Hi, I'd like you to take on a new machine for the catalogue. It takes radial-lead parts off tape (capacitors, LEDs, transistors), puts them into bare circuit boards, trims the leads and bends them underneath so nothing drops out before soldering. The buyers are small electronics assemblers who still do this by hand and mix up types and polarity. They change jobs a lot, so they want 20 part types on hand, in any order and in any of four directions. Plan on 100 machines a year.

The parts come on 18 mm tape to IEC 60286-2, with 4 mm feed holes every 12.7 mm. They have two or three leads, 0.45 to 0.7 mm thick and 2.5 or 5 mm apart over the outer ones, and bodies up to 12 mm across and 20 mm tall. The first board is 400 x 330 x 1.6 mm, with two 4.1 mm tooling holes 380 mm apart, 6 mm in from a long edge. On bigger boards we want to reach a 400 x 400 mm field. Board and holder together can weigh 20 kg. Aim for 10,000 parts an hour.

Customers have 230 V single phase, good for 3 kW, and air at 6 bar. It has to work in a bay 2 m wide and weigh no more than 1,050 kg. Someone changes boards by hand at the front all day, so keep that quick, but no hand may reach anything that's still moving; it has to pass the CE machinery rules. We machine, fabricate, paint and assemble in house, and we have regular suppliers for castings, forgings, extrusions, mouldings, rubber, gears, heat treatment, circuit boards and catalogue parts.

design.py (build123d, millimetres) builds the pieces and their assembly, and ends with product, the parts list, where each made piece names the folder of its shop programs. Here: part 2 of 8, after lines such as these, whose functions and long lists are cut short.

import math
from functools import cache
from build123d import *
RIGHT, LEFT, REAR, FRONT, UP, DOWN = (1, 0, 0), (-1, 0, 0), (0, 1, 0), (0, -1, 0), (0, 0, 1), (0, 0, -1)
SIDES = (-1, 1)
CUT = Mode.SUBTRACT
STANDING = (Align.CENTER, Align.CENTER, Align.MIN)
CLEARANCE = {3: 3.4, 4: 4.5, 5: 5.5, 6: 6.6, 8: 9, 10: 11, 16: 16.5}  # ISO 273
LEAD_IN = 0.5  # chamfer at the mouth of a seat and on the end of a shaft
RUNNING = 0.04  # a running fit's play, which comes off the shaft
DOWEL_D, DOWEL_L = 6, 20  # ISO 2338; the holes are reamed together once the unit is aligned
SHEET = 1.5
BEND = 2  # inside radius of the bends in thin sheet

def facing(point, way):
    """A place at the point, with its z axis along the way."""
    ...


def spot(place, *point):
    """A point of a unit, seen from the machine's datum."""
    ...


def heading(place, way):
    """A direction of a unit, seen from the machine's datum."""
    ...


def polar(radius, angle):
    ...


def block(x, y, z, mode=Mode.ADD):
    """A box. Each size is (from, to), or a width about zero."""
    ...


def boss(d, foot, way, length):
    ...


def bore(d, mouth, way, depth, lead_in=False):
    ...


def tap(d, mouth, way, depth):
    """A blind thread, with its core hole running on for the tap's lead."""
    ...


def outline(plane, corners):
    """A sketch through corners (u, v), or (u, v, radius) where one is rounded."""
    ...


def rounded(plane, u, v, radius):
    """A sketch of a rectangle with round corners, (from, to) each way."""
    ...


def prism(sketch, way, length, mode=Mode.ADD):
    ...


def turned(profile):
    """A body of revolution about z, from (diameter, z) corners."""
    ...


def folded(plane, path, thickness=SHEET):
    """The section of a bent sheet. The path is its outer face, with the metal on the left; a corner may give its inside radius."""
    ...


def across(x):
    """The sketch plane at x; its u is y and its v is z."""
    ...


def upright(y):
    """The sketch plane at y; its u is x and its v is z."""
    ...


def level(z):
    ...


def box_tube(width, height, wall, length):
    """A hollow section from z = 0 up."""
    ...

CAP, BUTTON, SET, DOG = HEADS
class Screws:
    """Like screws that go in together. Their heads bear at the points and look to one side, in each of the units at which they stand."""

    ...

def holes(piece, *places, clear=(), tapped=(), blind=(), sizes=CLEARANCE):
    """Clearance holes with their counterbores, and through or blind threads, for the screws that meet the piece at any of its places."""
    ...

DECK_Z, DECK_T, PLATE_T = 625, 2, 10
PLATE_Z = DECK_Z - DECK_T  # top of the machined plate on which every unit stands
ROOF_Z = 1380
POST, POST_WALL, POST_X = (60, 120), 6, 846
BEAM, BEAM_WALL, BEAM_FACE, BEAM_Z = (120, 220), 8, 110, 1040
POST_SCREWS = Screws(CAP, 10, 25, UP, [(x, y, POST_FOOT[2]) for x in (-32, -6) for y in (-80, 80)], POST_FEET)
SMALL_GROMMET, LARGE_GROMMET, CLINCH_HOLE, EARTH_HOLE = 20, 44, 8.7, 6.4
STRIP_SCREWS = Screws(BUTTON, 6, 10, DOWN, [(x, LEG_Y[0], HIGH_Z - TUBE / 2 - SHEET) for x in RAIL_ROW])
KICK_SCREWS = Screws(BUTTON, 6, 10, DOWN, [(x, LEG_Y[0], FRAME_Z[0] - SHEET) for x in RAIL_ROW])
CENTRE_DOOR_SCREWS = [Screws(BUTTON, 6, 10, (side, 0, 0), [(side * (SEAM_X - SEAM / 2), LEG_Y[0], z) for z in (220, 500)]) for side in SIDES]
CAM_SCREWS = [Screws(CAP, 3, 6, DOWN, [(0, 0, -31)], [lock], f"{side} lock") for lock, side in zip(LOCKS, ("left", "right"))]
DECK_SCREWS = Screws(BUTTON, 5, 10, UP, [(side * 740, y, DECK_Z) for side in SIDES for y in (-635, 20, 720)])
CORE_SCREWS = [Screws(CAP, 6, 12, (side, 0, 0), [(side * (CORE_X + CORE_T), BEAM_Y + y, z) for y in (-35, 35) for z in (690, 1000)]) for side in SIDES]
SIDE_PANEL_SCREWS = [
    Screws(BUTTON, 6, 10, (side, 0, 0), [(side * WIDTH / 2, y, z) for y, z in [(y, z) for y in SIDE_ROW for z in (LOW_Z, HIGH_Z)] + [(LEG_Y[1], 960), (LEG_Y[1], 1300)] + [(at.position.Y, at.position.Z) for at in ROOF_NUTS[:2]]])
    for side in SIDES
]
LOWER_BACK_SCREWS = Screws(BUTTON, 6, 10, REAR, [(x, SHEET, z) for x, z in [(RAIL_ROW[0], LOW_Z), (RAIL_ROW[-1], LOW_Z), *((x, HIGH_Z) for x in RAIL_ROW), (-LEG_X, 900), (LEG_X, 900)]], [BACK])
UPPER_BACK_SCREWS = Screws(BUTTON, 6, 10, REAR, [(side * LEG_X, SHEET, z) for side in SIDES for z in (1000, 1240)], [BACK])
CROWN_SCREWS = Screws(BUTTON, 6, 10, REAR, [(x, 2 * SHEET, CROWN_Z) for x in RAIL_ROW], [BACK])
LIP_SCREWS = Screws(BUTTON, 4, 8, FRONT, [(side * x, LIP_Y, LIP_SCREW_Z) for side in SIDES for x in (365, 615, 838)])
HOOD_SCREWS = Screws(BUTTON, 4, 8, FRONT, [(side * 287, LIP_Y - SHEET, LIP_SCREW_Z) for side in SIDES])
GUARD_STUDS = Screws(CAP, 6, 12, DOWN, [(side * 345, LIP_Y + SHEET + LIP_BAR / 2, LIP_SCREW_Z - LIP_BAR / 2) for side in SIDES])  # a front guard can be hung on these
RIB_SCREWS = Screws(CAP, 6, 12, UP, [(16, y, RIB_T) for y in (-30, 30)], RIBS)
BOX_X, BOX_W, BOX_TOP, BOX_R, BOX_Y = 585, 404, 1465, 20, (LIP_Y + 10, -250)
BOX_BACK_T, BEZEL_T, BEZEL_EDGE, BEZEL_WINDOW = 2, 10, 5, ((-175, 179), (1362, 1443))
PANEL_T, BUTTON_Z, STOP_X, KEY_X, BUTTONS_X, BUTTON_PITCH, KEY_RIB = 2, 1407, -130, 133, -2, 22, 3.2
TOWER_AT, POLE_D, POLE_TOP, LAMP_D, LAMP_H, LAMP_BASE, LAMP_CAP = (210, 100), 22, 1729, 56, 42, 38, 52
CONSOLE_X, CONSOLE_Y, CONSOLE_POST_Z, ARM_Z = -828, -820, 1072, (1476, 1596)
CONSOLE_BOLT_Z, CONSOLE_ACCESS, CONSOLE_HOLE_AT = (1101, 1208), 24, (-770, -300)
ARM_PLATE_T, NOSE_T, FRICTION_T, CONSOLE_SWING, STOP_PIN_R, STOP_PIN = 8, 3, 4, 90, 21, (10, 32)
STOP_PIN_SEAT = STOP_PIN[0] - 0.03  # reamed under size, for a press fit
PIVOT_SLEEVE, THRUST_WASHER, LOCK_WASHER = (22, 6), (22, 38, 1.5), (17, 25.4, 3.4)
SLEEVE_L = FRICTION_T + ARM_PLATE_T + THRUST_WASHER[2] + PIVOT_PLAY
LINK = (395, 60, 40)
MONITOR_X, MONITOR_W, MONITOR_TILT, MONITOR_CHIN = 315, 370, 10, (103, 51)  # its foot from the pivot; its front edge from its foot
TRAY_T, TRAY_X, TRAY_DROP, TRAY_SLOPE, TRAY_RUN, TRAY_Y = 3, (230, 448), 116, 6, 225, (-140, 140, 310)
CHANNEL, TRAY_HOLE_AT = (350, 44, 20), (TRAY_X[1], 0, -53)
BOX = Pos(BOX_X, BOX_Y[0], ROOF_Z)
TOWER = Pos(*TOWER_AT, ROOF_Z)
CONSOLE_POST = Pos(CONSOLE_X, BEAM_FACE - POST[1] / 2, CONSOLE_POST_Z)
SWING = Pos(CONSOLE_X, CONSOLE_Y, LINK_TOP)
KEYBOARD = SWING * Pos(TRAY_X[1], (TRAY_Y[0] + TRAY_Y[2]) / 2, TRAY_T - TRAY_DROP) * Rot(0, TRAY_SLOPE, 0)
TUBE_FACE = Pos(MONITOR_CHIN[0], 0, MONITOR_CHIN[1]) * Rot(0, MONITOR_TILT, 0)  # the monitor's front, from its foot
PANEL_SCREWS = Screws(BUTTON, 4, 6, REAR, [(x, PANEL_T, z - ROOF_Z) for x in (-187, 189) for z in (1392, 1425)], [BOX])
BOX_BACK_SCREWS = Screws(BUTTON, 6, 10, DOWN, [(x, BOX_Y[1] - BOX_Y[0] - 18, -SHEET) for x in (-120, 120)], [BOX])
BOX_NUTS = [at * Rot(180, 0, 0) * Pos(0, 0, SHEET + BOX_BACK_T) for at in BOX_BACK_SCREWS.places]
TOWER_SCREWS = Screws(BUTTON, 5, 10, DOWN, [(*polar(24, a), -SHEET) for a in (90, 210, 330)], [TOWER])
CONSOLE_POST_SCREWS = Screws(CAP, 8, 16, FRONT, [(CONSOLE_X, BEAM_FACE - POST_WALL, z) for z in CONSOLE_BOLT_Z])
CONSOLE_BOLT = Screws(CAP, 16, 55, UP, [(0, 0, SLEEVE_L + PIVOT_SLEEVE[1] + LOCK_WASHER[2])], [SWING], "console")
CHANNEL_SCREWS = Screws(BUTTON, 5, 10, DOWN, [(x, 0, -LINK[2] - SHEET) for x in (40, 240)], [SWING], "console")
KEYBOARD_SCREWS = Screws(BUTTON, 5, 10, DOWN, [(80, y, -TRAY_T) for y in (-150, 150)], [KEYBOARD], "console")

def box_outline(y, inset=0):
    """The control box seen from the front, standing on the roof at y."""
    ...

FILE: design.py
def make_box_back():
    y, t = BOX_Y[1] - BOX_Y[0], BOX_BACK_T
    with BuildPart() as back:
        prism(folded(across(-150), [(y - 30, 0), (y, 0), (y, 30)], t), RIGHT, 300)
        prism(outline(upright(y), [(x, max(z, 8), *r) for x, z, *r in box_outline(BOX_Y[1], SHEET + 0.5)]), FRONT, t)
        for nut in BOX_NUTS:
            bore(CLINCH_HOLE, (BOX.inverse() * nut).position, DOWN, t)
    return back.part


def panel_switch(d, collar):
    """The threaded barrel of a panel switch, with the rib that keys it in its hole (IEC 60947-5-1), and its terminals."""
    turned([(0, 0.8), (collar, 0.8), (collar, 0), (d, 0), (d, -16), (0, -16)])
    block(KEY_RIB - 0.2, (0, d / 2 + 1.5), (-PANEL_T + 0.2, 0))
    block(0.65 * d, 0.65 * d, (-2.2 * d, -16))


def make_stop_switch():
    with BuildPart() as switch:
        panel_switch(22, 60)
        turned([(0, 0), (32, 0), (30, 11), (16.2, 11), (16.2, 5), (20.2, 5), (20.2, 2), (0, 2)])
    return switch.part


def make_stop_mushroom():
    with BuildPart() as head:
        turned([(0, 2), (20, 2), (20, 5), (16, 5), (16, 18), (40, 18), (40, 32, 5), (22, 36), (0, 37)])
    return head.part


def make_key_switch():
    with BuildPart() as switch:
        panel_switch(22, 30)
        turned([(0, 0), (30, 0), (28, 9), (19, 9), (19, 11), (0, 11)])
        prism(outline(across(-1), [(-4, 10), (4, 10), (4, 18), (11, 22, 3), (11, 40, 8), (-11, 40, 8), (-11, 22, 3), (-4, 18)]), RIGHT, 2)  # the key
        prism(rounded(level(29), (2, 9), (-50, -8), 3), UP, 2)  # the spare key on its ring
        block((0, 5), (-12, -6), (29, 31))
    return switch.part


def make_push_button():
    with BuildPart() as button:
        panel_switch(16, 17)
        block(20, 20, (0, 5))
        block(16, 16, (5, 9))
    return button.part


def make_tower_pole():
    with BuildPart() as pole:
        turned([(14, 0), (64, 0), (64, 12, 2), (32, 16), (32, 36), (POLE_D, 36), (POLE_D, POLE_TOP - ROOF_Z), (14, POLE_TOP - ROOF_Z)])
        for at in TOWER_SCREWS.seen_from(TOWER):
            bore(5, at.position, UP, 12)
    return pole.part


def make_tower_base():
    with BuildPart() as base:
        turned([(14, 0), (LAMP_D - 4, 0, 2), (LAMP_D, 8), (LAMP_D, LAMP_BASE), (14, LAMP_BASE)])
    return base.part


def make_tower_lamp():
    with BuildPart() as lamp:
        turned([(0, 0), (LAMP_D - 2, 0), (LAMP_D, 1), (LAMP_D, LAMP_H - 1), (LAMP_D - 2, LAMP_H), (0, LAMP_H)])
    return lamp.part


def make_tower_buzzer():
    with BuildPart() as cap:
        turned([(0, 0), (LAMP_D, 0), (LAMP_D, LAMP_CAP, 4), (0, LAMP_CAP)])
    return cap.part


def make_console_post():
    with BuildPart() as post:
        box_tube(*POST, POST_WALL, ARM_Z[1] - CONSOLE_POST_Z)
        holes(post, CONSOLE_POST, clear=[CONSOLE_POST_SCREWS])
        for z in CONSOLE_BOLT_Z:
            bore(CONSOLE_ACCESS, (0, -POST[1] / 2, z - CONSOLE_POST_Z), REAR, POST_WALL)
    return post.part


def make_post_cap():
    with BuildPart() as cap:
        prism(rounded(level(0), (-POST[0] / 2, POST[0] / 2), (-POST[1] / 2, POST[1] / 2), 2 * POST_WALL), UP, NOSE_T)
    return cap.part


def make_console_arm():
    with BuildPart() as arm:
        box_tube(*POST, NOSE_T, BEAM_FACE - POST[1] - CONSOLE_Y - POST[0] / 2)
    return arm.part


def make_arm_nose():
    r = POST[0] / 2
    with BuildPart() as nose:
        with BuildSketch():
            for radius, mode in ((r, Mode.ADD), (r - NOSE_T, CUT)):
                Circle(radius, mode=mode)
                Rectangle(2 * radius, r, align=(Align.CENTER, Align.MIN), mode=mode)
        extrude(amount=ARM_Z[1] - ARM_Z[0])
    return nose.part


def nose_plate(hole):
    r = POST[0] / 2 - NOSE_T
    with BuildSketch() as section:
        Circle(r)
        Rectangle(2 * r, POST[0] / 2, align=(Align.CENTER, Align.MIN))
        Circle(hole / 2, mode=CUT)
    prism(section.sketch, UP, ARM_PLATE_T)


def make_knuckle_top():
    with BuildPart() as plate:
        nose_plate(THRUST_WASHER[1] + 2)
    return plate.part


def make_knuckle_bottom():
    with BuildPart() as plate:
        nose_plate(PIVOT_SLEEVE[0] + 0.2)
        with BuildSketch():  # the stop pin's quarter turn
            SlotArc(Edge.make_circle(STOP_PIN_R, start_angle=90 - CONSOLE_SWING / 2, end_angle=90 + CONSOLE_SWING / 2), STOP_PIN[0] + 0.4)
        extrude(amount=ARM_PLATE_T, mode=CUT)
    return plate.part


STOP_PIN_AT = polar(STOP_PIN_R, 90 + CONSOLE_SWING / 2)


def make_friction_disc():
    with BuildPart() as disc:
        Cylinder(POST[0] / 2 - 1, FRICTION_T, align=STANDING)
        Hole((PIVOT_SLEEVE[0] + 0.5) / 2)
        bore(STOP_PIN[0] + 0.4, (*STOP_PIN_AT, 0), UP, FRICTION_T)
    return disc.part


def make_pivot_sleeve():
    d, top, flange = PIVOT_SLEEVE[0] - 0.1, SLEEVE_L + PIVOT_SLEEVE[1], THRUST_WASHER[1]
    with BuildPart() as sleeve:
        turned([(CLEARANCE[16], 0), (d, 0), (d, SLEEVE_L), (flange, SLEEVE_L), (flange, top), (CLEARANCE[16], top)])
    return sleeve.part


@cache
def make_ring(inside, outside, height):
    """A washer, spacer, plain bush or buffer."""
    with BuildPart() as ring:
        Cylinder(outside / 2, height, align=STANDING)
        Hole(inside / 2)
    return ring.part


@cache
def make_dowel(d, length):
    with BuildPart() as pin:
        Cylinder(d / 2, length, align=STANDING)
        chamfer(pin.edges().filter_by(GeomType.CIRCLE), 0.1 * d)
    return pin.part


def make_console_link():
    with BuildPart() as link:
        block((-32, LINK[0] - 32), LINK[1], (-LINK[2], 0))
        bore(16, (0, 0, 0), DOWN, LINK[2])
        bore(STOP_PIN_SEAT, (*STOP_PIN_AT, 0), DOWN, LINK[2])
        bore(CLEARANCE[10], (MONITOR_X, 0, 0), DOWN, LINK[2])
        holes(link, SWING, blind=[CHANNEL_SCREWS])
    return link.part


def make_cable_channel():
    length, width, depth = CHANNEL
    with BuildPart() as channel:
        prism(folded(across(-18), [(width / 2, -LINK[2] - depth), (width / 2, -LINK[2]), (-width / 2, -LINK[2]), (-width / 2, -LINK[2] - depth)]), RIGHT, length)
        bore(CLEARANCE[10], (MONITOR_X, 0, -LINK[2]), DOWN, SHEET)
        holes(channel, SWING, clear=[CHANNEL_SCREWS])
    return channel.part


def make_cable_clamp():
    with BuildPart() as clamp:
        block(16, 34, (-17, 0))
        block(16, 26, (-13, -6), CUT)
    return clamp.part


def make_clamping_lever():
    with BuildPart() as lever:
        turned([(0, 60), (10, 60), (10, 0), (20, 0), (20, -20), (34, -22), (34, -32, 3), (0, -32)])
        prism(outline(upright(-7), [(10, -31), (98, -17, 2), (98, -10, 2), (10, -22)]), REAR, 14)
    return lever.part


def make_console_tray():
    knee = TRAY_T - TRAY_DROP
    end = (TRAY_X[1] + polar(TRAY_RUN, TRAY_SLOPE)[0], knee - polar(TRAY_RUN, TRAY_SLOPE)[1])
    with BuildPart() as tray:
        prism(folded(upright(TRAY_Y[0]), [end, (TRAY_X[1], knee), (TRAY_X[1], TRAY_T), (TRAY_X[0], TRAY_T)], TRAY_T), REAR, TRAY_Y[2] - TRAY_Y[0])
        block((TRAY_X[0], TRAY_X[1] - 30), (TRAY_Y[1], TRAY_Y[2]), (0, TRAY_T), CUT)
        bore(CLEARANCE[10], (MONITOR_X, 0, 0), UP, TRAY_T)
        bore(SMALL_GROMMET, TRAY_HOLE_AT, LEFT, TRAY_T)  # the keyboard's lead
        holes(tray, SWING, clear=[KEYBOARD_SCREWS])
    return tray.part


SCREEN = ((-147, 147), (59, 274))
SCREEN_RIM = [(low - 5, high + 5) for low, high in SCREEN]  # behind the bezel


def make_monitor():
    """A 15 inch tube monitor on its swivel foot. Rows: depth behind the front, half width, bottom, top, corner radius."""
    bezel = [(0, MONITOR_W / 2 - 7, -2, 316, 14), (-8, MONITOR_W / 2, -8, 322, 18), (-29, MONITOR_W / 2, -10, 322, 18)]
    funnel = [(-31, MONITOR_W / 2, -10, 322, 18), (-85, 180, -2, 306, 20), (-140, 167, 20, 274, 22), (-186, 150, 45, 243, 24)]
    neck = [(-75, 138, -10, 240, 16), (-190, 138, -17, 238, 16), (-314, 130, -24, 222, 16)]
    hump = [(-310, 98, 73, 222, 12), (-362, 92, 75, 220, 12)]
    seam = [(-28, MONITOR_W / 2 - 2, -8, 320, 18), (-32, MONITOR_W / 2 - 2, -8, 320, 18)]
    with BuildPart() as monitor:
        for rows in (bezel, seam, funnel, neck, hump):
            loft([TUBE_FACE * rounded(across(x), (-half, half), (low, high), r).face() for x, half, low, high, r in rows], ruled=rows is not funnel)
        forward = heading(TUBE_FACE, RIGHT)
        prism(TUBE_FACE * rounded(across(-8), *SCREEN, 8), forward, 10, CUT)
        prism(TUBE_FACE * rounded(across(-12), *SCREEN_RIM, 8), forward, 4, CUT)
        for k in range(12):  # vents in the top
            prism(TUBE_FACE * rounded(level(215), (-212 - 8 * k, -208 - 8 * k), (-95, 95), 1), heading(TUBE_FACE, UP), 40, CUT)
        for side in SIDES:  # finger grips
            prism(TUBE_FACE * rounded(upright(side * 174), (-101, -41), (254, 268), 3), (0, side, 0), 20, CUT)
        for y, d in ((125, 16), (70, 9), (50, 9), (30, 9), (10, 9)):  # mains switch and keys
            boss(d, spot(TUBE_FACE, -1, y, 26), forward, 3)
        turned([(0, 0), (220, 0), (220, 14, 6), (190, 24), (176, 30), (200, 46), (200, 66), (0, 66)])
        bore(10, (0, 0, 0), UP, 20)
    return monitor.part


def make_monitor_screen():
    radius, bulge = 2600, 8
    with BuildPart() as glass:
        prism(rounded(across(-8), *SCREEN, 8), RIGHT, 10)
        with Locations((bulge - 7 - radius, 0, sum(SCREEN[1]) / 2)):
            Sphere(radius, rotation=(0, 0, 180), mode=Mode.INTERSECT)
        prism(rounded(across(-12), *SCREEN_RIM, 8), RIGHT, 4)
    return glass.part


def make_keyboard():
    slope = Pos(6, 0, 30) * Rot(0, 5.5, 0)
    with BuildPart() as keyboard:
        prism(outline(upright(-222), [(6, 0), (152, 0), (152, 16, 4), (6, 30, 4)]), REAR, 444)
        with BuildSketch(Plane(slope * Pos(0, 0, -1))):
            with Locations((82, -66)):
                with GridLocations(19, 19, 5, 15):
                    Rectangle(15, 15)
            with Locations((18, -66)):
                with GridLocations(19, 19, 1, 15):
                    Rectangle(13, 15)
            with Locations((100, 160)):
                with GridLocations(19, 19, 3, 4):
                    Rectangle(15, 15)
        extrude(amount=8)
        with Locations(slope * Pos(36, 160, 2)):  # the trackball
            Sphere(26)
        for at in KEYBOARD_SCREWS.seen_from(KEYBOARD):
            bore(5, at.position, UP, 13)
    return keyboard.part


def make_wrist_rest():
    with BuildPart() as rest:
        prism(outline(upright(-222), [(155, 0), (TRAY_RUN - 2, 0), (TRAY_RUN - 2, 8, 3), (190, 24, 40), (155, 22, 8)]), REAR, 444)
    return rest.part


# ======================================================================== bought motion parts
RAIL_W, RAIL_H, RAIL_PITCH, RAIL_SINK, BLOCK_H = 20, 17.5, 60, 8.5, 30  # size 20 profile rail, ISO 12090
BLOCK_HOLES = [(x, y) for x in (-18, 18) for y in (-16, 16)]
BALL_SCREW_D0 = 20  # screw diameter
BALL_SCREW_LT = 630  # threaded length; cut to order, up to about 60 x D0
BALL_SCREW_ND = 39  # nut body diameter, g6
BALL_SCREW_NL = 47  # nut length
BALL_SCREW_FD = 62  # flange diameter
BALL_SCREW_FT = 10  # flange thickness
BALL_SCREW_FLAT = 46  # width over the flange's flats
BALL_SCREW_PCD = 50  # bolt circle
BALL_SCREW_HOLE = 5.5  # screw hole
BALL_SCREW_ANGLES = [30, 150, 210, 330]  # where the screw holes lie; the flats face along y
BALL_SCREW_OIL = 5  # oil hole in the flange's flat, M6 x 1; 0 is none
BALL_SCREW_NUTZ = 300.0  # where the nut is drawn
BALL_SCREW_J = 15  # journal for the fixed bearing, h6; its end is threaded for the lock nut
BALL_SCREW_JL = 40  # length of that journal and its thread
BALL_SCREW_JT = 12  # length of the thread
BALL_SCREW_JP = 1  # pitch of the thread
BALL_SCREW_B = 12  # drive end, h7, for a coupling or pulley
BALL_SCREW_BL = 20  # drive end length
BALL_SCREW_K = 15  # journal for the floating bearing, h6
BALL_SCREW_KL = 13  # its length
BALL_SCREW_KB = 9  # width of the floating bearing, from the shoulder to the circlip groove: 606, 608, 6000, 6002, 6004, 6205 or 6206 for K
BALL_SCREW_GD = 14.3  # circlip groove diameter
BALL_SCREW_GW = 1.1  # circlip groove width
SCREW_D, SCREW_LEAD, SCREW_L, JOURNAL, DRIVE_END = BALL_SCREW_D0, 20, BALL_SCREW_LT, BALL_SCREW_J, BALL_SCREW_B
NUT_AT = 306  # the nut's seat from the screw's shoulder, at mid-travel
NUT_HOLES = [polar(BALL_SCREW_PCD / 2, a) for a in BALL_SCREW_ANGLES]
FLANGE, PILOT, MOTOR_SHAFT, MOTOR_FACE = 80, 70, 19, -105  # 80 mm servo flange: 70 pilot, 90 bolt circle, 19 shaft
MOTOR_HOLES = [polar(45, a) for a in (45, 135, 225, 315)]
COUPLING_SCREWS_AT = [(13.5, 6, -50), (13.5, 6, -83)]
SERVO_NM, SERVO_PEAK_NM = 2.4, 7.1
BEARINGS = {"6002": (15, 32, 9, 20.4), "6804": (20, 32, 7, 23.8)}  # bore, outside, width, inner ring's outside; a 7002 has the 6002's sizes
BEARING_SEAT = 31.98  # 32 N7
THRUST_Z = -2 * BEARINGS["6002"][2]  # the outer face of a screw's paired bearings
NIP = 0.2  # a motor bell stands off its housing by this, so that its spigot clamps the outer rings
# ISO 21287 compact cylinders by bore: side, length without the stroke, hole pitch, screw, rod, shoulder, rod thread, its length
CYLINDERS = {12: (27.5, 35, 16, 3, 6, 4.5, 5, 12), 16: (29, 35, 18, 3, 8, 4.5, 6, 12), 25: (39.5, 39, 26, 4, 10, 6, 8, 16)}


def rail_section(length, play=0, mode=Mode.ADD):
    w, n, h = RAIL_W / 2 + play, 7.3 + play, RAIL_H + play
    half = [(w, -play), (w, 7.9), (n, 10.1), (n, 11.9), (w, 14), (w, h - 1), (w - 1, h)]
    prism(outline(across(-length / 2), half + [(-u, v) for u, v in half[::-1]]), RIGHT, length, mode)


def rail_holes(length):
    count = length // RAIL_PITCH
    return [(k - (count - 1) / 2) * RAIL_PITCH for k in range(count)]


@cache
def make_rail(length):
    with BuildPart() as rail:
        rail_section(length)
        with Locations(*[(x, 0, RAIL_H) for x in rail_holes(length)]):
            CounterBoreHole(3, 4.75, RAIL_SINK)
    return rail.part


@cache
def make_rail_block():
    with BuildPart() as carriage:
        block(50.5, 44, (4.6, BLOCK_H))
        block(77.5, 42.6, (4.6, BLOCK_H - 1.3))  # end caps with wipers
        rail_section(80, 0.05, CUT)
        for x, y in BLOCK_HOLES:
            bore(5, (x, y, BLOCK_H), DOWN, 6)
    return carriage.part


def make_ball_screw_screw():
    low = (Align.CENTER, Align.CENTER, Align.MIN)
    with BuildPart() as screw:
        Cylinder(BALL_SCREW_D0 / 2, BALL_SCREW_LT, align=low)  # the ball thread, at its major diameter
        chamfer(screw.edges().filter_by(GeomType.CIRCLE), 0.05 * BALL_SCREW_D0)
        with Locations((0, 0, -BALL_SCREW_JL)):
            Cylinder(BALL_SCREW_J / 2, BALL_SCREW_JL, align=low)
        with Locations((0, 0, -BALL_SCREW_JL - BALL_SCREW_BL)):
            Cylinder(BALL_SCREW_B / 2, BALL_SCREW_BL, align=low)
        with Locations((0, 0, BALL_SCREW_LT)):
            Cylinder(BALL_SCREW_K / 2, BALL_SCREW_KL, align=low)
        ends = screw.edges().filter_by(GeomType.CIRCLE).sort_by(Axis.Z)
        chamfer([ends[0], ends[-1]], 0.5)
        with BuildSketch(Plane.XY.offset(BALL_SCREW_LT + BALL_SCREW_KB)):  # circlip groove
            Circle(BALL_SCREW_K / 2 + 1)
            Circle(BALL_SCREW_GD / 2, mode=Mode.SUBTRACT)
        extrude(amount=BALL_SCREW_GW, mode=Mode.SUBTRACT)
        with BuildSketch(Plane.XY.offset(BALL_SCREW_JT - BALL_SCREW_JL)):  # run-out of the lock nut's thread
            Circle(BALL_SCREW_J / 2 + 1)
            Circle(BALL_SCREW_J / 2 - 0.7 * BALL_SCREW_JP, mode=Mode.SUBTRACT)
        extrude(amount=1.5 * BALL_SCREW_JP, mode=Mode.SUBTRACT)
    return screw.part


def make_ball_screw_nut():
    low = (Align.CENTER, Align.CENTER, Align.MIN)
    with BuildPart() as nut:
        with Locations((0, 0, BALL_SCREW_NUTZ - BALL_SCREW_FT)):
            Cylinder(BALL_SCREW_FD / 2, BALL_SCREW_FT, align=low)
            Box(BALL_SCREW_FD, BALL_SCREW_FLAT, BALL_SCREW_FT, align=low, mode=Mode.INTERSECT)
        with Locations(*[(BALL_SCREW_PCD / 2 * math.cos(math.radians(a)), BALL_SCREW_PCD / 2 * math.sin(math.radians(a)), BALL_SCREW_NUTZ) for a in BALL_SCREW_ANGLES]):
            Hole(BALL_SCREW_HOLE / 2)
        with Locations((0, 0, BALL_SCREW_NUTZ)):
            Cylinder(BALL_SCREW_ND / 2, BALL_SCREW_NL - BALL_SCREW_FT, align=low)
        chamfer(nut.edges().filter_by(GeomType.CIRCLE).sort_by(Axis.Z)[-1], 0.8)
        with Locations((0, 0, BALL_SCREW_NUTZ)):
            Hole(BALL_SCREW_D0 / 2 + 0.2)
        with Locations((0, 0, BALL_SCREW_NUTZ - BALL_SCREW_FT), (0, 0, BALL_SCREW_NUTZ + BALL_SCREW_NL - BALL_SCREW_FT)):  # seats of the wipers
            Cylinder(BALL_SCREW_D0 / 2 + 0.25 * (BALL_SCREW_ND - BALL_SCREW_D0), 2, mode=Mode.SUBTRACT)
        if BALL_SCREW_OIL:
            with Locations(Location((0, -BALL_SCREW_FLAT / 2, BALL_SCREW_NUTZ - BALL_SCREW_FT / 2), (90, 0, 0))):
                Cylinder(BALL_SCREW_OIL / 2, BALL_SCREW_FLAT - BALL_SCREW_D0 - 2, mode=Mode.SUBTRACT)
    return nut.part


def make_inner_ring(size):
    d, _, width, shoulder = BEARINGS[size]
    return make_ring(d, shoulder, width)


def make_outer_ring(size):
    _, outside, width, shoulder = BEARINGS[size]
    return make_ring(shoulder + 0.1, outside, width)


def make_lock_nut():
    """A slotted nut with a nylon insert that locks it on the thread."""
    with BuildPart() as nut:
        turned([(JOURNAL, 0), (21, 0), (24, -1), (24, -5.5), (20, -5.5), (20, -8.5), (JOURNAL, -8.5)])
        with PolarLocations(12.5, 4):
            Box(4, 4, 12, mode=CUT)
    return nut.part


def make_coupling():
    with BuildPart() as coupling:
        turned([(DRIVE_END, -42), (40, -42), (40, -58), (34, -58), (34, -72), (40, -72), (40, -92), (MOTOR_SHAFT, -92), (MOTOR_SHAFT, -65), (DRIVE_END, -65)])
        for z in ((-57, -42), (-92, -73)):  # a clamping hub at each end
            block((0, 20), 1.5, z, CUT)
        for x, y, z in COUPLING_SCREWS_AT:
            bore(7.5, (x, y, z), REAR, 20)
            bore(CLEARANCE[4], (x, y, z), FRONT, y)
            bore(4, (x, 0, z), FRONT, 20)
    return coupling.part


@cache
def make_servo_motor(length):
    """An AC servo motor behind its flange at z = 0, with its encoder cap."""
    half, corner = FLANGE / 2, 24
    with BuildPart() as motor:
        prism(rounded(level(0), (-half, half), (-half, half), 5), DOWN, 8)
        for z, run, side in ((-8, length - 40, FLANGE), (32 - length, 32, FLANGE - 4)):
            with BuildSketch(level(z)) as section:
                Rectangle(side, side)
                chamfer(section.vertices(), corner)
            prism(section.sketch, DOWN, run)
        boss(PILOT - 0.03, (0, 0, 0), UP, 3)
        bore(MOTOR_SHAFT + 0.1, (0, 0, 3), DOWN, 43)
        for x, y in MOTOR_HOLES:
            bore(CLEARANCE[6], (x, y, 0), DOWN, 8)
        if length > 150:  # with a brake: the elbow plug hangs under its rear end
            block(34, (-FLANGE / 2 - 14, 0), (14 - length, 50 - length))
            boss(28, (0, -FLANGE / 2, 32 - length), FRONT, 72)
            boss(26, (0, -FLANGE / 2 - 72, 18 - length), UP, 66)
        else:
            block((-12, 12), (0, FLANGE / 2 + 14), (6 - length, 56 - length))
    return motor.part


@cache
def make_shaft(d, inside, outside, key=0):
    """The shaft of a bought motor, from its mounting face, with its key if it has one."""
    with BuildPart() as shaft:
        turned([(0, -inside), (d, -inside), (d, outside - LEAD_IN), (d - 2 * LEAD_IN, outside), (0, outside)])
        if key:
            block((-d / 2 - 0.4 * key, 0), key, (outside - 1.5 * d - 4, outside - 2))
    return shaft.part


def keyway(d, key):
    block((-d / 2 - 0.5 * key, 0), key + 0.02, 200, CUT)  # ISO 773


def cylinder_length(size, stroke):
    return CYLINDERS[size][1] + stroke


@cache
def make_cylinder_body(size, stroke):
    """Its front face is z = 0, and the rod comes out at +z."""
    side, _, pitch, screw, rod, *_ = CYLINDERS[size]
    length = cylinder_length(size, stroke)
    with BuildPart() as body:
        prism(rounded(level(0), (-side / 2, side / 2), (-side / 2, side / 2), 3), DOWN, length)
        with GridLocations(pitch, pitch, 2, 2):
            Hole(CLEARANCE[screw] / 2)
        bore(rod + 0.1, (0, 0, 0), DOWN, length - 6)
        for way in SIDES:  # sensor grooves
            block((way * (side / 2 - 3), way * side), 4, (-length, 0), CUT)
        for z in (-7, 7 - length):  # M5 ports with their push-in fittings
            boss(8, (0, side / 2, z), REAR, 4)
    return body.part


@cache
def make_cylinder_rod(size, stroke):
    *_, rod, shoulder, thread, stud = CYLINDERS[size]
    with BuildPart() as part:
        turned([(0, 6 - cylinder_length(size, stroke)), (rod, 6 - cylinder_length(size, stroke)), (rod, shoulder), (thread, shoulder), (thread, shoulder + stud), (0, shoulder + stud)])
    return part.part


def cylinder_screws(size, stroke, length, at, on="frame", corners=((1, 1), (-1, -1))):
    """Two long screws from a cylinder's rear face into what it stands on."""
    pitch, screw = CYLINDERS[size][2:4]
    return Screws(CAP, screw, length, DOWN, [(u * pitch / 2, v * pitch / 2, -cylinder_length(size, stroke)) for u, v in corners], at, on)


# ======================================================================== Y base, Y frame and the two screw drives
TRAVEL, OVERTRAVEL, X_POSE = 500, 12, -40  # the buffers lie beyond the working travel
REACH = TRAVEL / 2 + OVERTRAVEL
TRAY_W, TRAY_FRONT, TRAY_Z, TROUGH_Z, TRAY_COVER_X, TRAY_END_T = 660, -800, (734, 778), 762, 226, 14
BED_L, BED_X, BED_RIM, Y_RAIL_X, Y_RAIL_L = 1352, 212, 11, 295, 1320
BED_Y = TRAY_FRONT + TRAY_END_T + BED_L / 2
BED_FOOT, BED_FOOT_X, BED_FOOT_Y, BED_BOLT_X = (60, 50), 276, 340, 258  # the tray's feet
COVER_BACK = -140
Y_BLOCK_Y, SADDLE_X, SADDLE_W, SADDLE_T, SADDLE_Y = (-340, 230), 300, 70, 20, (-426, 550)  # the Y frame behind its front beam
SADDLE_Z = TROUGH_Z + BLOCK_H
FRAME_Y, FRAME_BEAM, FRAME_END_T = 428, (1450, 60, 40), 15
FRAME_BEAM_Z = SADDLE_Z + SADDLE_T
X_RAIL_Y, X_RAIL_L, X_BLOCK_X = 390, 1260, 300
RAIL_SHOULDER = 3  # each rail is pushed against a milled shoulder
X_RAIL_Z = FRAME_BEAM_Z + FRAME_BEAM[2]
FASCIA_W, FASCIA_Z, FASCIA_T, FASCIA_WING, FASCIA_TOP, FASCIA_OPEN = 1540, (776, 900), 2, 140, 30, 1400
NOTCH_W, NOTCH_TOP, RELIEF = 26, 821, (680, 785)
AXIS_H, HOUSING_Z, END_BLOCK_Z, FOOT_X, FOOT_T = 45, (-21, 12), (SCREW_L - 3, SCREW_L + 17), 51.5, 18  # the screw's axis above its seat
BRACKET_T, HANGER_T, BUFFER_L, Y_SCREW_X, X_SCREW_Y = 35, 17, 22, 140, 489  # nut brackets, end buffers and the screws' places
PLINTH = (20, 100)  # two bars lift the Y screw to the level of the rail blocks, so that its thrust has no lever on them
BELL_HOLES = [(x, y) for x in (-30, 30) for y in (-30, 30)]
SENSOR = (12, 28, 14)
Y_CARRIER_SIZE, X_CARRIER_SIZE = (80, 27, 64), (48, 23, 34)  # energy chains: bend radius, height and width
CARRIER_RUN, CARRIER_WALL, ANCHOR_L, Y_CARRIER_X, X_CARRIER_X = REACH / 2 + 20, 3, 36, 600, 50
CARRIER_TRAY, CARRIER_TRAY_T, CARRIER_POST_Y, CARRIER_POST_H = (-338, 338), 2, (398, 430), 40

BEDS = [Pos(side * Y_RAIL_X, BED_Y, TROUGH_Z) * Rot(0, 0, 90 - 90 * side) for side in SIDES]
BED_FEET = [Pos(side * BED_FOOT_X, BED_Y + way * BED_FOOT_Y, PLATE_Z) * Rot(0, 0, 90 - 90 * side) for side in SIDES for way in SIDES]
TRAY_END = Pos(0, TRAY_FRONT, TRAY_Z[0])
TRAY_COVER = Pos(0, TRAY_FRONT, TRAY_Z[1])
Y_RAILS = [bed * Rot(0, 0, 90) for bed in BEDS]
Y_BLOCKS = [Pos(side * Y_RAIL_X, y, TROUGH_Z) * Rot(0, 0, 90) for side in SIDES for y in Y_BLOCK_Y]
SADDLES = [Pos(side * SADDLE_X, 0, SADDLE_Z) for side in SIDES]
FRAME_BEAMS = [Pos(0, side * X_RAIL_Y, X_RAIL_Z) * Rot(0, 0, 90 - 90 * side) for side in SIDES]
FRAME_ENDS = [Pos(side * FRAME_BEAM[0] / 2, 0, FRAME_BEAM_Z) * Rot(0, 0, 90 - 90 * side) for side in SIDES]
FASCIA = Pos(0, -FRAME_Y - FASCIA_T, FASCIA_Z[0])

X_BLOCKS = [Pos(X_POSE + way * X_BLOCK_X, side * X_RAIL_Y, X_RAIL_Z) for side in SIDES for way in SIDES]
Y_DRIVE = Plane((Y_SCREW_X, FRAME_Y - NUT_AT, PLATE_Z + PLINTH[1] + AXIS_H), x_dir=LEFT, z_dir=REAR).location
X_DRIVE = Plane((NUT_AT + 11, X_SCREW_Y, FRAME_BEAM_Z + AXIS_H), x_dir=FRONT, z_dir=LEFT).location
DRIVES, DRIVE_ON = [Y_DRIVE, X_DRIVE], ["frame", "Y frame"]
NUT_SEATS = [Y_DRIVE * Pos(0, 0, NUT_AT), X_DRIVE * Pos(0, 0, NUT_AT - X_POSE)]
SENSORS = [[drive * Pos(33, 0, HOUSING_Z[1]), drive * Pos(33, 0, END_BLOCK_Z[0]) * Rot(180, 0, 0)] for drive in DRIVES]
TABLE = Pos(X_POSE, 0, X_RAIL_Z + BLOCK_H)
PLINTHS = [Y_DRIVE * Pos(side * FOOT_X, -AXIS_H, 0) for side in SIDES]
SERVOS = [Y_DRIVE * Pos(0, 0, MOTOR_FACE) * Rot(0, 0, 180), X_DRIVE * Pos(0, 0, MOTOR_FACE)]
FRAME_DOWELS = [beam * Pos(side * SADDLE_X, 22, -FRAME_BEAM[2] - DOWEL_L / 2) for beam in FRAME_BEAMS for side in SIDES]
TRAY_SEAT = Pos(0, X_SCREW_Y, FRAME_BEAM_Z + AXIS_H + FLANGE / 2)
TRAY_WALL = CARRIER_POST_Y[1] + 2 * X_CARRIER_SIZE[0] + X_CARRIER_SIZE[1]
# An energy chain starts at its fixed end, with x toward its loop and z toward its moving run.
Y_CARRIER = Plane((Y_CARRIER_X, FRAME_Y - ANCHOR_L, DECK_Z), x_dir=FRONT, z_dir=UP).location
X_CARRIER = Plane((X_CARRIER_X, TRAY_WALL, TRAY_SEAT.position.Z + CARRIER_TRAY_T + 1 + X_CARRIER_SIZE[2] / 2), x_dir=LEFT, z_dir=FRONT).location
Y_ANCHORS, X_ANCHORS = ([at, at * Pos(-pose, 0, 2 * size[0] + size[1]) * Rot(180, 0, 0)] for at, size, pose in ((Y_CARRIER, Y_CARRIER_SIZE, 0), (X_CARRIER, X_CARRIER_SIZE, X_POSE)))
ANCHOR_HOLES = [(x, 0, CARRIER_WALL) for x in (-28, -12)]

BED_SCREWS = Screws(CAP, 8, 140, UP, [(BED_BOLT_X - BED_FOOT_X, y, TROUGH_Z - 9 - PLATE_Z) for y in (-14, 14)], BED_FEET, sunk=9)
TRAY_END_SCREWS = Screws(CAP, 6, 20, FRONT, [(side * x, 7, 12) for side in SIDES for x in (240, 310)], [TRAY_END], sunk=7)
TRAY_COVER_SCREWS = Screws(BUTTON, 4, 10, UP, [(side * (BED_X + 7), y, TRAY_Z[1] + 2) for side in SIDES for y in (-400, -170)])
Y_RAIL_SCREWS = Screws(CAP, 5, 20, UP, [(x, 0, RAIL_H - RAIL_SINK) for x in rail_holes(Y_RAIL_L)], Y_RAILS)
Y_BLOCK_SCREWS = Screws(CAP, 5, 16, UP, [(x, y, BLOCK_H + 11) for x, y in BLOCK_HOLES], Y_BLOCKS, "Y frame", 9)
FRAME_BEAM_SCREWS = Screws(CAP, 8, 45, UP, [(side * SADDLE_X + x, 22, -9) for side in SIDES for x in (-22, 22)], FRAME_BEAMS, "Y frame", 9)
FRAME_END_SCREWS = Screws(CAP, 8, 30, RIGHT, [(FRAME_END_T, side * y, FRAME_BEAM[2] / 2) for side in SIDES for y in (382, 414)], FRAME_ENDS, "Y frame")
X_RAIL_SCREWS = Screws(CAP, 5, 20, UP, [(x, 0, RAIL_H - RAIL_SINK) for x in rail_holes(X_RAIL_L)], FRAME_BEAMS, "Y frame")
HANGER_NUT_SCREWS = Screws(CAP, 8, 25, REAR, [(Y_SCREW_X + x, FRAME_Y + HANGER_T - 9, FRAME_BEAM_Z + z) for x in (-20, 20) for z in (10, 28)], on="Y frame", sunk=9)
FASCIA_SCREWS = Screws(BUTTON, 5, 10, FRONT, [(x, 0, 835 - FASCIA_Z[0]) for x in (-371, -348, 363)], [FASCIA], "Y frame")
WING_SCREWS = Screws(BUTTON, 5, 10, UP, [(side * (FRAME_BEAM[0] + FRAME_END_T) / 2, -330, FASCIA_Z[1]) for side in SIDES], on="Y frame")
HOUSING_SCREWS = [Screws(CAP, 8, 30 + rise, REAR, [(side * FOOT_X, FOOT_T - AXIS_H, sum(z) / 2) for side in SIDES for z in (HOUSING_Z, END_BLOCK_Z)], [drive], on) for drive, on, rise in zip(DRIVES, DRIVE_ON, (PLINTH[1], 0))]
BELL_SCREWS = [Screws(CAP, 5, 35, UP, [(x, y, HOUSING_Z[1] - 6) for x, y in BELL_HOLES], [drive], on, 6) for drive, on in zip(DRIVES, DRIVE_ON)]
MOTOR_SCREWS = [Screws(CAP, 6, 20, DOWN, [(x, y, MOTOR_FACE - 8) for x, y in MOTOR_HOLES], [drive], on) for drive, on in zip(DRIVES, DRIVE_ON)]
COUPLING_SCREWS = [Screws(CAP, 4, 16, REAR, COUPLING_SCREWS_AT, [drive], on) for drive, on in zip(DRIVES, ("Y screw", "X screw"))]
NUT_SCREWS = [Screws(CAP, 5, 20, DOWN, [(x, y, -BALL_SCREW_FT) for x, y in NUT_HOLES], [seat], on) for seat, on in zip(NUT_SEATS, ("Y frame", "X carriage"))]
SENSOR_SCREWS = [[Screws(CAP, 3, 16, UP, [(0, y, SENSOR[2] - 4) for y in (-10, 10)], [at], on, 4) for at in pair] for pair, on in zip(SENSORS, DRIVE_ON)]
Y_ANCHOR_SCREWS = [Screws(BUTTON, 4, 12, UP, ANCHOR_HOLES, [at], on) for at, on in zip(Y_ANCHORS, DRIVE_ON)]
X_ANCHOR_SCREWS = [Screws(BUTTON, 4, 10, UP, ANCHOR_HOLES, [at], on) for at, on in zip(X_ANCHORS, ("Y frame", "X carriage"))]
CARRIER_TRAY_SCREWS = Screws(BUTTON, 5, 10, REAR, [(side * 15, FLANGE / 2 + CARRIER_TRAY_T, sum(z) / 2) for side in SIDES for z in (HOUSING_Z, END_BLOCK_Z)], [X_DRIVE], "Y frame")


def make_y_bed():
    """One side of the tray, about its rail's seat: a trough between the cover's ledge and the outer rim."""
    inner, outer, top = BED_X - Y_RAIL_X, TRAY_W / 2 - Y_RAIL_X, TRAY_Z[1] - TROUGH_Z
    with BuildPart() as bed:
        block((inner, outer), BED_L, (TRAY_Z[0] - TROUGH_Z, top))
        block((TRAY_COVER_X - Y_RAIL_X, outer - BED_RIM), BED_L, (0, top), CUT)
        block((-RAIL_W, -RAIL_W / 2), BED_L, (0, RAIL_SHOULDER))
        holes(bed, *BEDS, clear=[BED_SCREWS], blind=[Y_RAIL_SCREWS, TRAY_END_SCREWS, TRAY_COVER_SCREWS])
    return bed.part


def make_bed_foot():
    with BuildPart() as foot:
        block(*BED_FOOT, (0, TRAY_Z[0] - PLATE_Z))
        holes(foot, BED_FEET[2], clear=[BED_SCREWS])
    return foot.part


def make_tray_end():
    with BuildPart() as end:
        block(TRAY_W, (0, TRAY_END_T), (0, TRAY_Z[1] - TRAY_Z[0]))
        holes(end, TRAY_END, clear=[TRAY_END_SCREWS])
    return end.part


def make_tray_cover():
    with BuildPart() as cover:
        block(2 * TRAY_COVER_X, (0, COVER_BACK - TRAY_FRONT), (0, 2))
        holes(cover, TRAY_COVER, clear=[TRAY_COVER_SCREWS])
    return cover.part


def saddle(place):
    with BuildPart() as bar:
        block(SADDLE_W, SADDLE_Y, (0, SADDLE_T))
        for side in SIDES:
            bore(DOWEL_D, (0, side * FRAME_DOWELS[-1].position.Y, 0), UP, SADDLE_T)
        holes(bar, place, clear=[Y_BLOCK_SCREWS], tapped=[FRAME_BEAM_SCREWS, HOUSING_SCREWS[1]])
    return bar.part


def make_left_saddle():
    return saddle(SADDLES[0])


def make_right_saddle():
    return saddle(SADDLES[1])


def make_frame_beam():
    length, width, height = FRAME_BEAM
    with BuildPart() as beam:
        block(length, (FRAME_Y - X_RAIL_Y - width, FRAME_Y - X_RAIL_Y), (-height, 0))
        block(length, (FRAME_Y - X_RAIL_Y - width, -RAIL_W / 2), (0, RAIL_SHOULDER))
        for at in FRAME_DOWELS[2:]:
            bore(DOWEL_D, (FRAME_BEAMS[1].inverse() * at).position, UP, height + DOWEL_L)
        holes(beam, *FRAME_BEAMS, clear=[FRAME_BEAM_SCREWS], blind=[X_RAIL_SCREWS, FRAME_END_SCREWS, HANGER_NUT_SCREWS, FASCIA_SCREWS, Y_ANCHOR_SCREWS[1]])
    return beam.part


def make_frame_end():
    with BuildPart() as end:
        block((0, FRAME_END_T), 2 * FRAME_Y - 6, (0, FASCIA_Z[1] - FASCIA_T - FRAME_BEAM_Z))
        holes(end, *FRAME_ENDS, clear=[FRAME_END_SCREWS], blind=[WING_SCREWS])
    return end.part


def make_fascia():
    half, height, corner = FASCIA_W / 2, FASCIA_Z[1] - FASCIA_Z[0], BEND + FASCIA_T + 1
    with BuildPart() as fascia:
        prism(folded(across(corner - half), [(FASCIA_WING, height), (0, height), (0, 0)], FASCIA_T), RIGHT, FASCIA_W - 2 * corner)
        prism(folded(level(0), [(-half, FASCIA_WING), (-half, 0), (half, 0), (half, FASCIA_WING)], FASCIA_T), UP, height - corner)
        prism(rounded(level(height), (-FASCIA_OPEN / 2, FASCIA_OPEN / 2), (FASCIA_TOP, 2 * FASCIA_WING), 10), DOWN, FASCIA_T, CUT)
        prism(rounded(upright(0), (-RELIEF[0] / 2, RELIEF[0] / 2), (-10, RELIEF[1] - FASCIA_Z[0]), 3), REAR, FASCIA_T, CUT)
        with BuildSketch(upright(0)):
            with Locations(*[(side * Y_RAIL_X, 0) for side in SIDES]):
                SlotOverall(2 * (NOTCH_TOP - FASCIA_Z[0]), NOTCH_W, rotation=90)
        extrude(amount=-FASCIA_T, mode=CUT)
        holes(fascia, FASCIA, clear=[FASCIA_SCREWS, WING_SCREWS])
    return fascia.part


def pedestal(z):
    """The footed outline that both of a screw's bearing blocks have."""
    half, foot, shoulder = FLANGE / 2, FOOT_X + 8.5, FOOT_T - AXIS_H
    prism(outline(level(z[0]), [(-foot, -AXIS_H), (foot, -AXIS_H), (foot, shoulder), (half, shoulder, 4.5), (half, half, 5), (-half, half, 5), (-half, shoulder, 4.5), (-foot, shoulder)]), UP, z[1] - z[0])


def make_bearing_housing():
    with BuildPart() as housing:
        pedestal(HOUSING_Z)
        Hole(25 / 2)
        bore(BEARING_SEAT, (0, 0, HOUSING_Z[0]), UP, -HOUSING_Z[0], lead_in=True)
        holes(housing, X_DRIVE, clear=[HOUSING_SCREWS[1], BELL_SCREWS[1]], blind=[SENSOR_SCREWS[1][0], CARRIER_TRAY_SCREWS])
    return housing.part


def make_end_block():
    with BuildPart() as end:
        pedestal(END_BLOCK_Z)
        bore(24, (0, 0, END_BLOCK_Z[0]), UP, 20)
        bore(BEARINGS["6002"][1], (0, 0, END_BLOCK_Z[1]), DOWN, END_BLOCK_Z[1] - SCREW_L + 1, lead_in=True)  # the bearing floats
        holes(end, X_DRIVE, clear=[HOUSING_SCREWS[1]], blind=[SENSOR_SCREWS[1][1], CARRIER_TRAY_SCREWS])
    return end.part


def make_motor_bell():
    """Joins a motor to a bearing housing and hides the coupling. Its spigot centres it in the bearings' seat, and clamps their outer rings."""
    length, face = THRUST_Z - MOTOR_FACE, HOUSING_Z[0] - NIP
    with BuildPart() as bell:
        block(FLANGE, FLANGE, (MOTOR_FACE, face))
        boss(BEARING_SEAT - RUNNING, (0, 0, face), UP, THRUST_Z - face)
        bore(27, (0, 0, MOTOR_FACE), UP, length)
        bore(48, (0, 0, MOTOR_FACE), UP, length - 18)
        bore(PILOT, (0, 0, MOTOR_FACE), UP, 4, lead_in=True)
        for x, _, z in COUPLING_SCREWS_AT:  # a key reaches the coupling's screws here
            bore(9, (x, FLANGE / 2, z), FRONT, 28)
        holes(bell, HEAD_DRIVE, blind=[HEAD_BELL_SCREWS, HEAD_MOTOR_SCREWS])
    return bell.part


def nut_bracket(half, top):
    block(2 * half, (-28, top), (0, BRACKET_T))
    bore(BALL_SCREW_ND, (0, 0, 0), UP, BRACKET_T, lead_in=True)


def make_y_nut_hanger():
    axis = Y_DRIVE.position.Z
    with BuildPart() as hanger:
        nut_bracket(35, X_RAIL_Z - 2 - axis)
        block(70, (FRAME_BEAM_Z - axis, X_RAIL_Z - axis), (HANGER_T, BRACKET_T), CUT)  # the X nut passes here
        holes(hanger, NUT_SEATS[0], clear=[HANGER_NUT_SCREWS], blind=[NUT_SCREWS[0]])
    return hanger.part


def make_screw_plinth():
    with BuildPart() as bar:
        block(PLINTH[0], (-PLINTH[1], 0), (HOUSING_Z[0], END_BLOCK_Z[1]))
        holes(bar, PLINTHS[0], clear=[HOUSING_SCREWS[0]])
    return bar.part


def make_x_nut_block():
    with BuildPart() as nut_block:
        nut_bracket(42, X_RAIL_Z + BLOCK_H - FRAME_BEAM_Z - AXIS_H)
        holes(nut_block, NUT_SEATS[1], blind=[NUT_SCREWS[1], X_NUT_SCREWS])
    return nut_block.part


def make_limit_sensor():
    with BuildPart() as sensor:
        block(*SENSOR[:2], (0, SENSOR[2]))
        holes(sensor, SENSORS[0][0], clear=[SENSOR_SCREWS[0][0]])
    return sensor.part


def make_chain_anchor(size):
    """An energy chain's end bracket; the lines are tied down to its floor."""
    _, height, width = size
    with BuildPart() as anchor:
        block((-ANCHOR_L, 0), width, (0, height))
        block((-ANCHOR_L, 0), width - 2 * CARRIER_WALL, (CARRIER_WALL, height), CUT)
        for hole in ANCHOR_HOLES:
            bore(CLEARANCE[4], hole, DOWN, CARRIER_WALL)
    return anchor.part


def make_carrier_tray():
    """The X energy chain lies on its side on this tray, which also covers the ball screw."""
    wall = TRAY_WALL + CARRIER_TRAY_T - X_SCREW_Y
    with BuildPart() as tray:
        prism(folded(across(CARRIER_TRAY[0]), [(FRAME_Y - 2 - X_SCREW_Y, 0), (wall, 0), (wall, 38)], CARRIER_TRAY_T), RIGHT, CARRIER_TRAY[1] - CARRIER_TRAY[0])
        holes(tray, TRAY_SEAT, clear=[CARRIER_TRAY_SCREWS, X_ANCHOR_SCREWS[0]])
    return tray.part


def make_carrier_post():
    depth = CARRIER_POST_Y[1] - CARRIER_POST_Y[0]
    with BuildPart() as post:
        block(ANCHOR_L, (0, depth), (0, CARRIER_POST_H))
        block(ANCHOR_L, (20, depth), (0, 7), CUT)  # it reaches over the tray
        holes(post, CARRIER_POST, clear=[CARRIER_POST_SCREWS], blind=[X_ANCHOR_SCREWS[1]])
    return post.part


# ======================================================================== X carriage and rotary table
CARRIAGE, CARRIAGE_T, CARRIAGE_BORE = (890, 836), 12, 770  # depth
DISC_D, DISC_Z = 780, (14, 24)
DISC_WINDOW, WINDOW_CORNER = 534, 34  # the raised clinch has room in it under all of a 457 x 457 board; its corners are left for the notch blocks
SUPPORT_ANGLES, CENTRING_ANGLES, HOLD_DOWN_ANGLES, LOCK_ANGLE = (60, 180, 300), (75, 195, 315), (52, 232), 135  # rollers, hold-downs and lock around the disc
SUPPORT, CENTRING = (16, 6, 16), (19, 8, 21)  # cam followers: roller, stud, stud's length; the centring ones are eccentric, and set against the rim
ROLLER_W = 11
WHEEL_D, WHEEL_HUB, WHEEL_PRESS, AIR_MOTOR, HOSE_HOLE = 50, 36, 0.3, (50, 62), (405, 200)  # the disc's friction drive
NOTCH_R, NOTCH_BLOCK, NOTCH_APEX, LOCK_AXIS_Z, LOCK_STROKE, PLUNGER_D, PLUNGER_TIP = (350, 380), (100, 14), 371, 31, 10, 12, 5  # the quarter-turn lock
LOCK_BRACKET = ((396, 436), 76, 56)
# Two proximity switches look at a notch block's lands. The first, 6 degrees early, slows the motor; both are on only within 3 mm of the notch, and
NOTCH_LAND, NOTCH_RAMP, HOME_PIN, HOME_PIN_AT, PROXIMITY = 23, 10, (6, 28), (3, -15), (6.5, 45)
HOLD_DOWN_PLAY = 0.3
BOARD, BOARD_Z, BOARD_PIN = (400, 330, 1.6), 920, (190, 159)
FIXTURE_L, FIXTURE_Y, FIXTURE_SCREW_Y = 580, (153, 190), 178  # a pair of bars is made for each size of board
FIXTURE_X, FIXTURE_DOWEL_Y, FIXTURE_SLOT = 280, -18, (7, 5.05)  # beside each screw stands a dowel; a bar takes one in a hole and the other in a slot
LATCH_T, THUMB_D, THUMB_L, THUMB_HEAD, THUMB_K, THUMB_H, THUMB_COLLAR = 2, 5, 10, 20, 4, 11.5, 10  # DIN 464
FIXTURE_TOP = BOARD_Z - X_RAIL_Z - BLOCK_H

SUPPORTS = [TABLE * Rot(0, 0, a) * facing((CARRIAGE_BORE / 2, 0, DISC_Z[0] - SUPPORT[0] / 2), LEFT) for a in SUPPORT_ANGLES]
CENTRINGS = [TABLE * Pos(*polar((DISC_D + CENTRING[0]) / 2, a), CARRIAGE_T) for a in CENTRING_ANGLES]
HOLD_DOWNS = [TABLE * Rot(0, 0, a) * Pos(DISC_D / 2, 0, CARRIAGE_T) for a in HOLD_DOWN_ANGLES]
TABLE_MOTOR = TABLE * Pos((DISC_D + WHEEL_D) / 2 - WHEEL_PRESS, 0, 0)
LOCK = TABLE * Rot(0, 0, LOCK_ANGLE)
LOCK_SEAT = LOCK * Pos(LOCK_BRACKET[0][0], 0, 0)
CARRIER_POST = TABLE * Pos(X_CARRIER_X + ANCHOR_L / 2, CARRIER_POST_Y[0], CARRIAGE_T)
NOTCH_BLOCKS = [LOCK * Rot(0, 0, 90 * k) * Pos(NOTCH_APEX, 0, DISC_Z[1]) for k in range(4)]
LOCK_CYLINDER = LOCK * Plane((LOCK_BRACKET[0][1], 0, LOCK_AXIS_Z), x_dir=FRONT, z_dir=LEFT).location
LOCK_ROD = LOCK_CYLINDER * Pos(0, 0, LOCK_STROKE)
TABLE_SWITCHES = [LOCK * facing((NOTCH_R[1] + gap, y, z), RIGHT) for gap, y, z in ((2, -20, LOCK_AXIS_Z), (2, 20, LOCK_AXIS_Z), (-1, HOME_PIN_AT[1], 46))]
FIXTURE_BARS = [TABLE * Rot(0, 0, 90 - 90 * side) * Pos(0, FIXTURE_SCREW_Y, DISC_Z[1]) for side in SIDES]
LATCH_X = (-10, 170)
LATCHES = [TABLE * Rot(0, 0, a) * Pos(LATCH_X[k], FIXTURE_SCREW_Y, FIXTURE_TOP) for a, k in ((180, 1), (180, 0), (0, 0))]
FIXTURE_DOWELS = [bar * Pos(side * FIXTURE_X, FIXTURE_DOWEL_Y, -DISC_Z[1] + DISC_Z[0] + 2) for bar in FIXTURE_BARS for side in SIDES]
BOARD_PINS = [TABLE * Pos(side * BOARD_PIN[0], -BOARD_PIN[1], FIXTURE_TOP - 10) for side in SIDES]

X_BLOCK_SCREWS = Screws(CAP, 5, 12, UP, [(x, y, BLOCK_H + 6.5) for x, y in BLOCK_HOLES], X_BLOCKS, "X carriage", 5.5)
X_NUT_SCREWS = Screws(CAP, 6, 16, REAR, [(x, 25 + CARRIAGE_T - 6.5, 22) for x in (-33, 33)], [NUT_SEATS[1]], "X carriage", 6.5)
HOLD_DOWN_SCREWS = Screws(CAP, 6, 30, UP, [(16, 0, 18)], HOLD_DOWNS, "X carriage")
TABLE_MOTOR_SCREWS = Screws(CAP, 4, 16, UP, [(0, y, CARRIAGE_T - 4.5) for y in (-18, 18)], [TABLE_MOTOR], "X carriage", 4.5)
WHEEL_SCREW = Screws(SET, 4, 6, RIGHT, [(10, 0, DISC_Z[1] + 5)], [TABLE_MOTOR], "table wheel")
LOCK_BRACKET_SCREWS = Screws(CAP, 5, 50, UP, [(LOCK_BRACKET[0][1] - 16, y, LOCK_BRACKET[2] - 6) for y in (-31, 31)], [LOCK], "X carriage", 6)
CARRIER_POST_SCREWS = Screws(CAP, 4, 45, UP, [(side * 10, 10, CARRIER_POST_H - 5) for side in SIDES], [CARRIER_POST], "X carriage", 5)
TABLE_SWITCH_SCREWS = [
    Screws(SET, 4, 5, way, [tuple((LOCK.inverse() * at * Pos(0, 0, 22)).position + Vector(way) * (PROXIMITY[0] / 2 + 5))], [LOCK], "X carriage")
    for at, way in zip(TABLE_SWITCHES, (FRONT, REAR, UP))
]
LOCK_CYLINDER_SCREWS = cylinder_screws(16, LOCK_STROKE, 55, [LOCK_CYLINDER], "X carriage")
NOTCH_SCREWS = Screws(CAP, 5, 16, UP, [(-11, y, NOTCH_BLOCK[1] - 5.5) for y in (-11, 11)], NOTCH_BLOCKS, "disc", 5.5)
FIXTURE_SCREWS = Screws(CAP, 6, 16, UP, [(side * FIXTURE_X, 0, FIXTURE_TOP - DISC_Z[1] - 6.5) for side in SIDES], FIXTURE_BARS, "disc", 6.5)


def make_carriage():
    x, y, tab = CARRIAGE[0] / 2, CARRIAGE[1] / 2, X_DRIVE.position.X - NUT_AT - BRACKET_T / 2
    with BuildPart() as plate:
        prism(outline(level(0), [(-x, -y, 12), (x, -y, 12), (x, y, 12), (tab + 45, y, 20), (tab + 20, X_SCREW_Y + 45, 8), (tab - 25, X_SCREW_Y + 45, 8), (tab - 45, y, 20), (-x, y, 12)]), UP, CARRIAGE_T)
        Hole(CARRIAGE_BORE / 2)
        for at in SUPPORTS:
            own = TABLE.inverse() * at
            tap(SUPPORT[1], own.position - Vector(heading(own, DOWN)), heading(own, DOWN), SUPPORT[2] + 3)
        for at in CENTRINGS:
            bore(CENTRING[1] + 0.1, (TABLE.inverse() * at).position, DOWN, CARRIAGE_T)
        bore(14, (TABLE.inverse() * TABLE_MOTOR).position, UP, CARRIAGE_T)
        bore(20, (*HOSE_HOLE, 0), UP, CARRIAGE_T)
        holes(plate, TABLE, clear=[X_BLOCK_SCREWS, X_NUT_SCREWS, TABLE_MOTOR_SCREWS], tapped=[HOLD_DOWN_SCREWS, LOCK_BRACKET_SCREWS, CARRIER_POST_SCREWS])
    return plate.part


def make_follower_stud(size):
    roller, stud, length = size
    with BuildPart() as part:
        turned([(0, -length), (stud, -length), (stud, 0), (roller - 4, 0), (roller - 4, 0.6), (stud + 2, 0.6), (stud + 2, ROLLER_W + 0.7), (roller - 4, ROLLER_W + 0.7), (roller - 4, ROLLER_W + 1.2), (0, ROLLER_W + 1.2)])
    return part.part
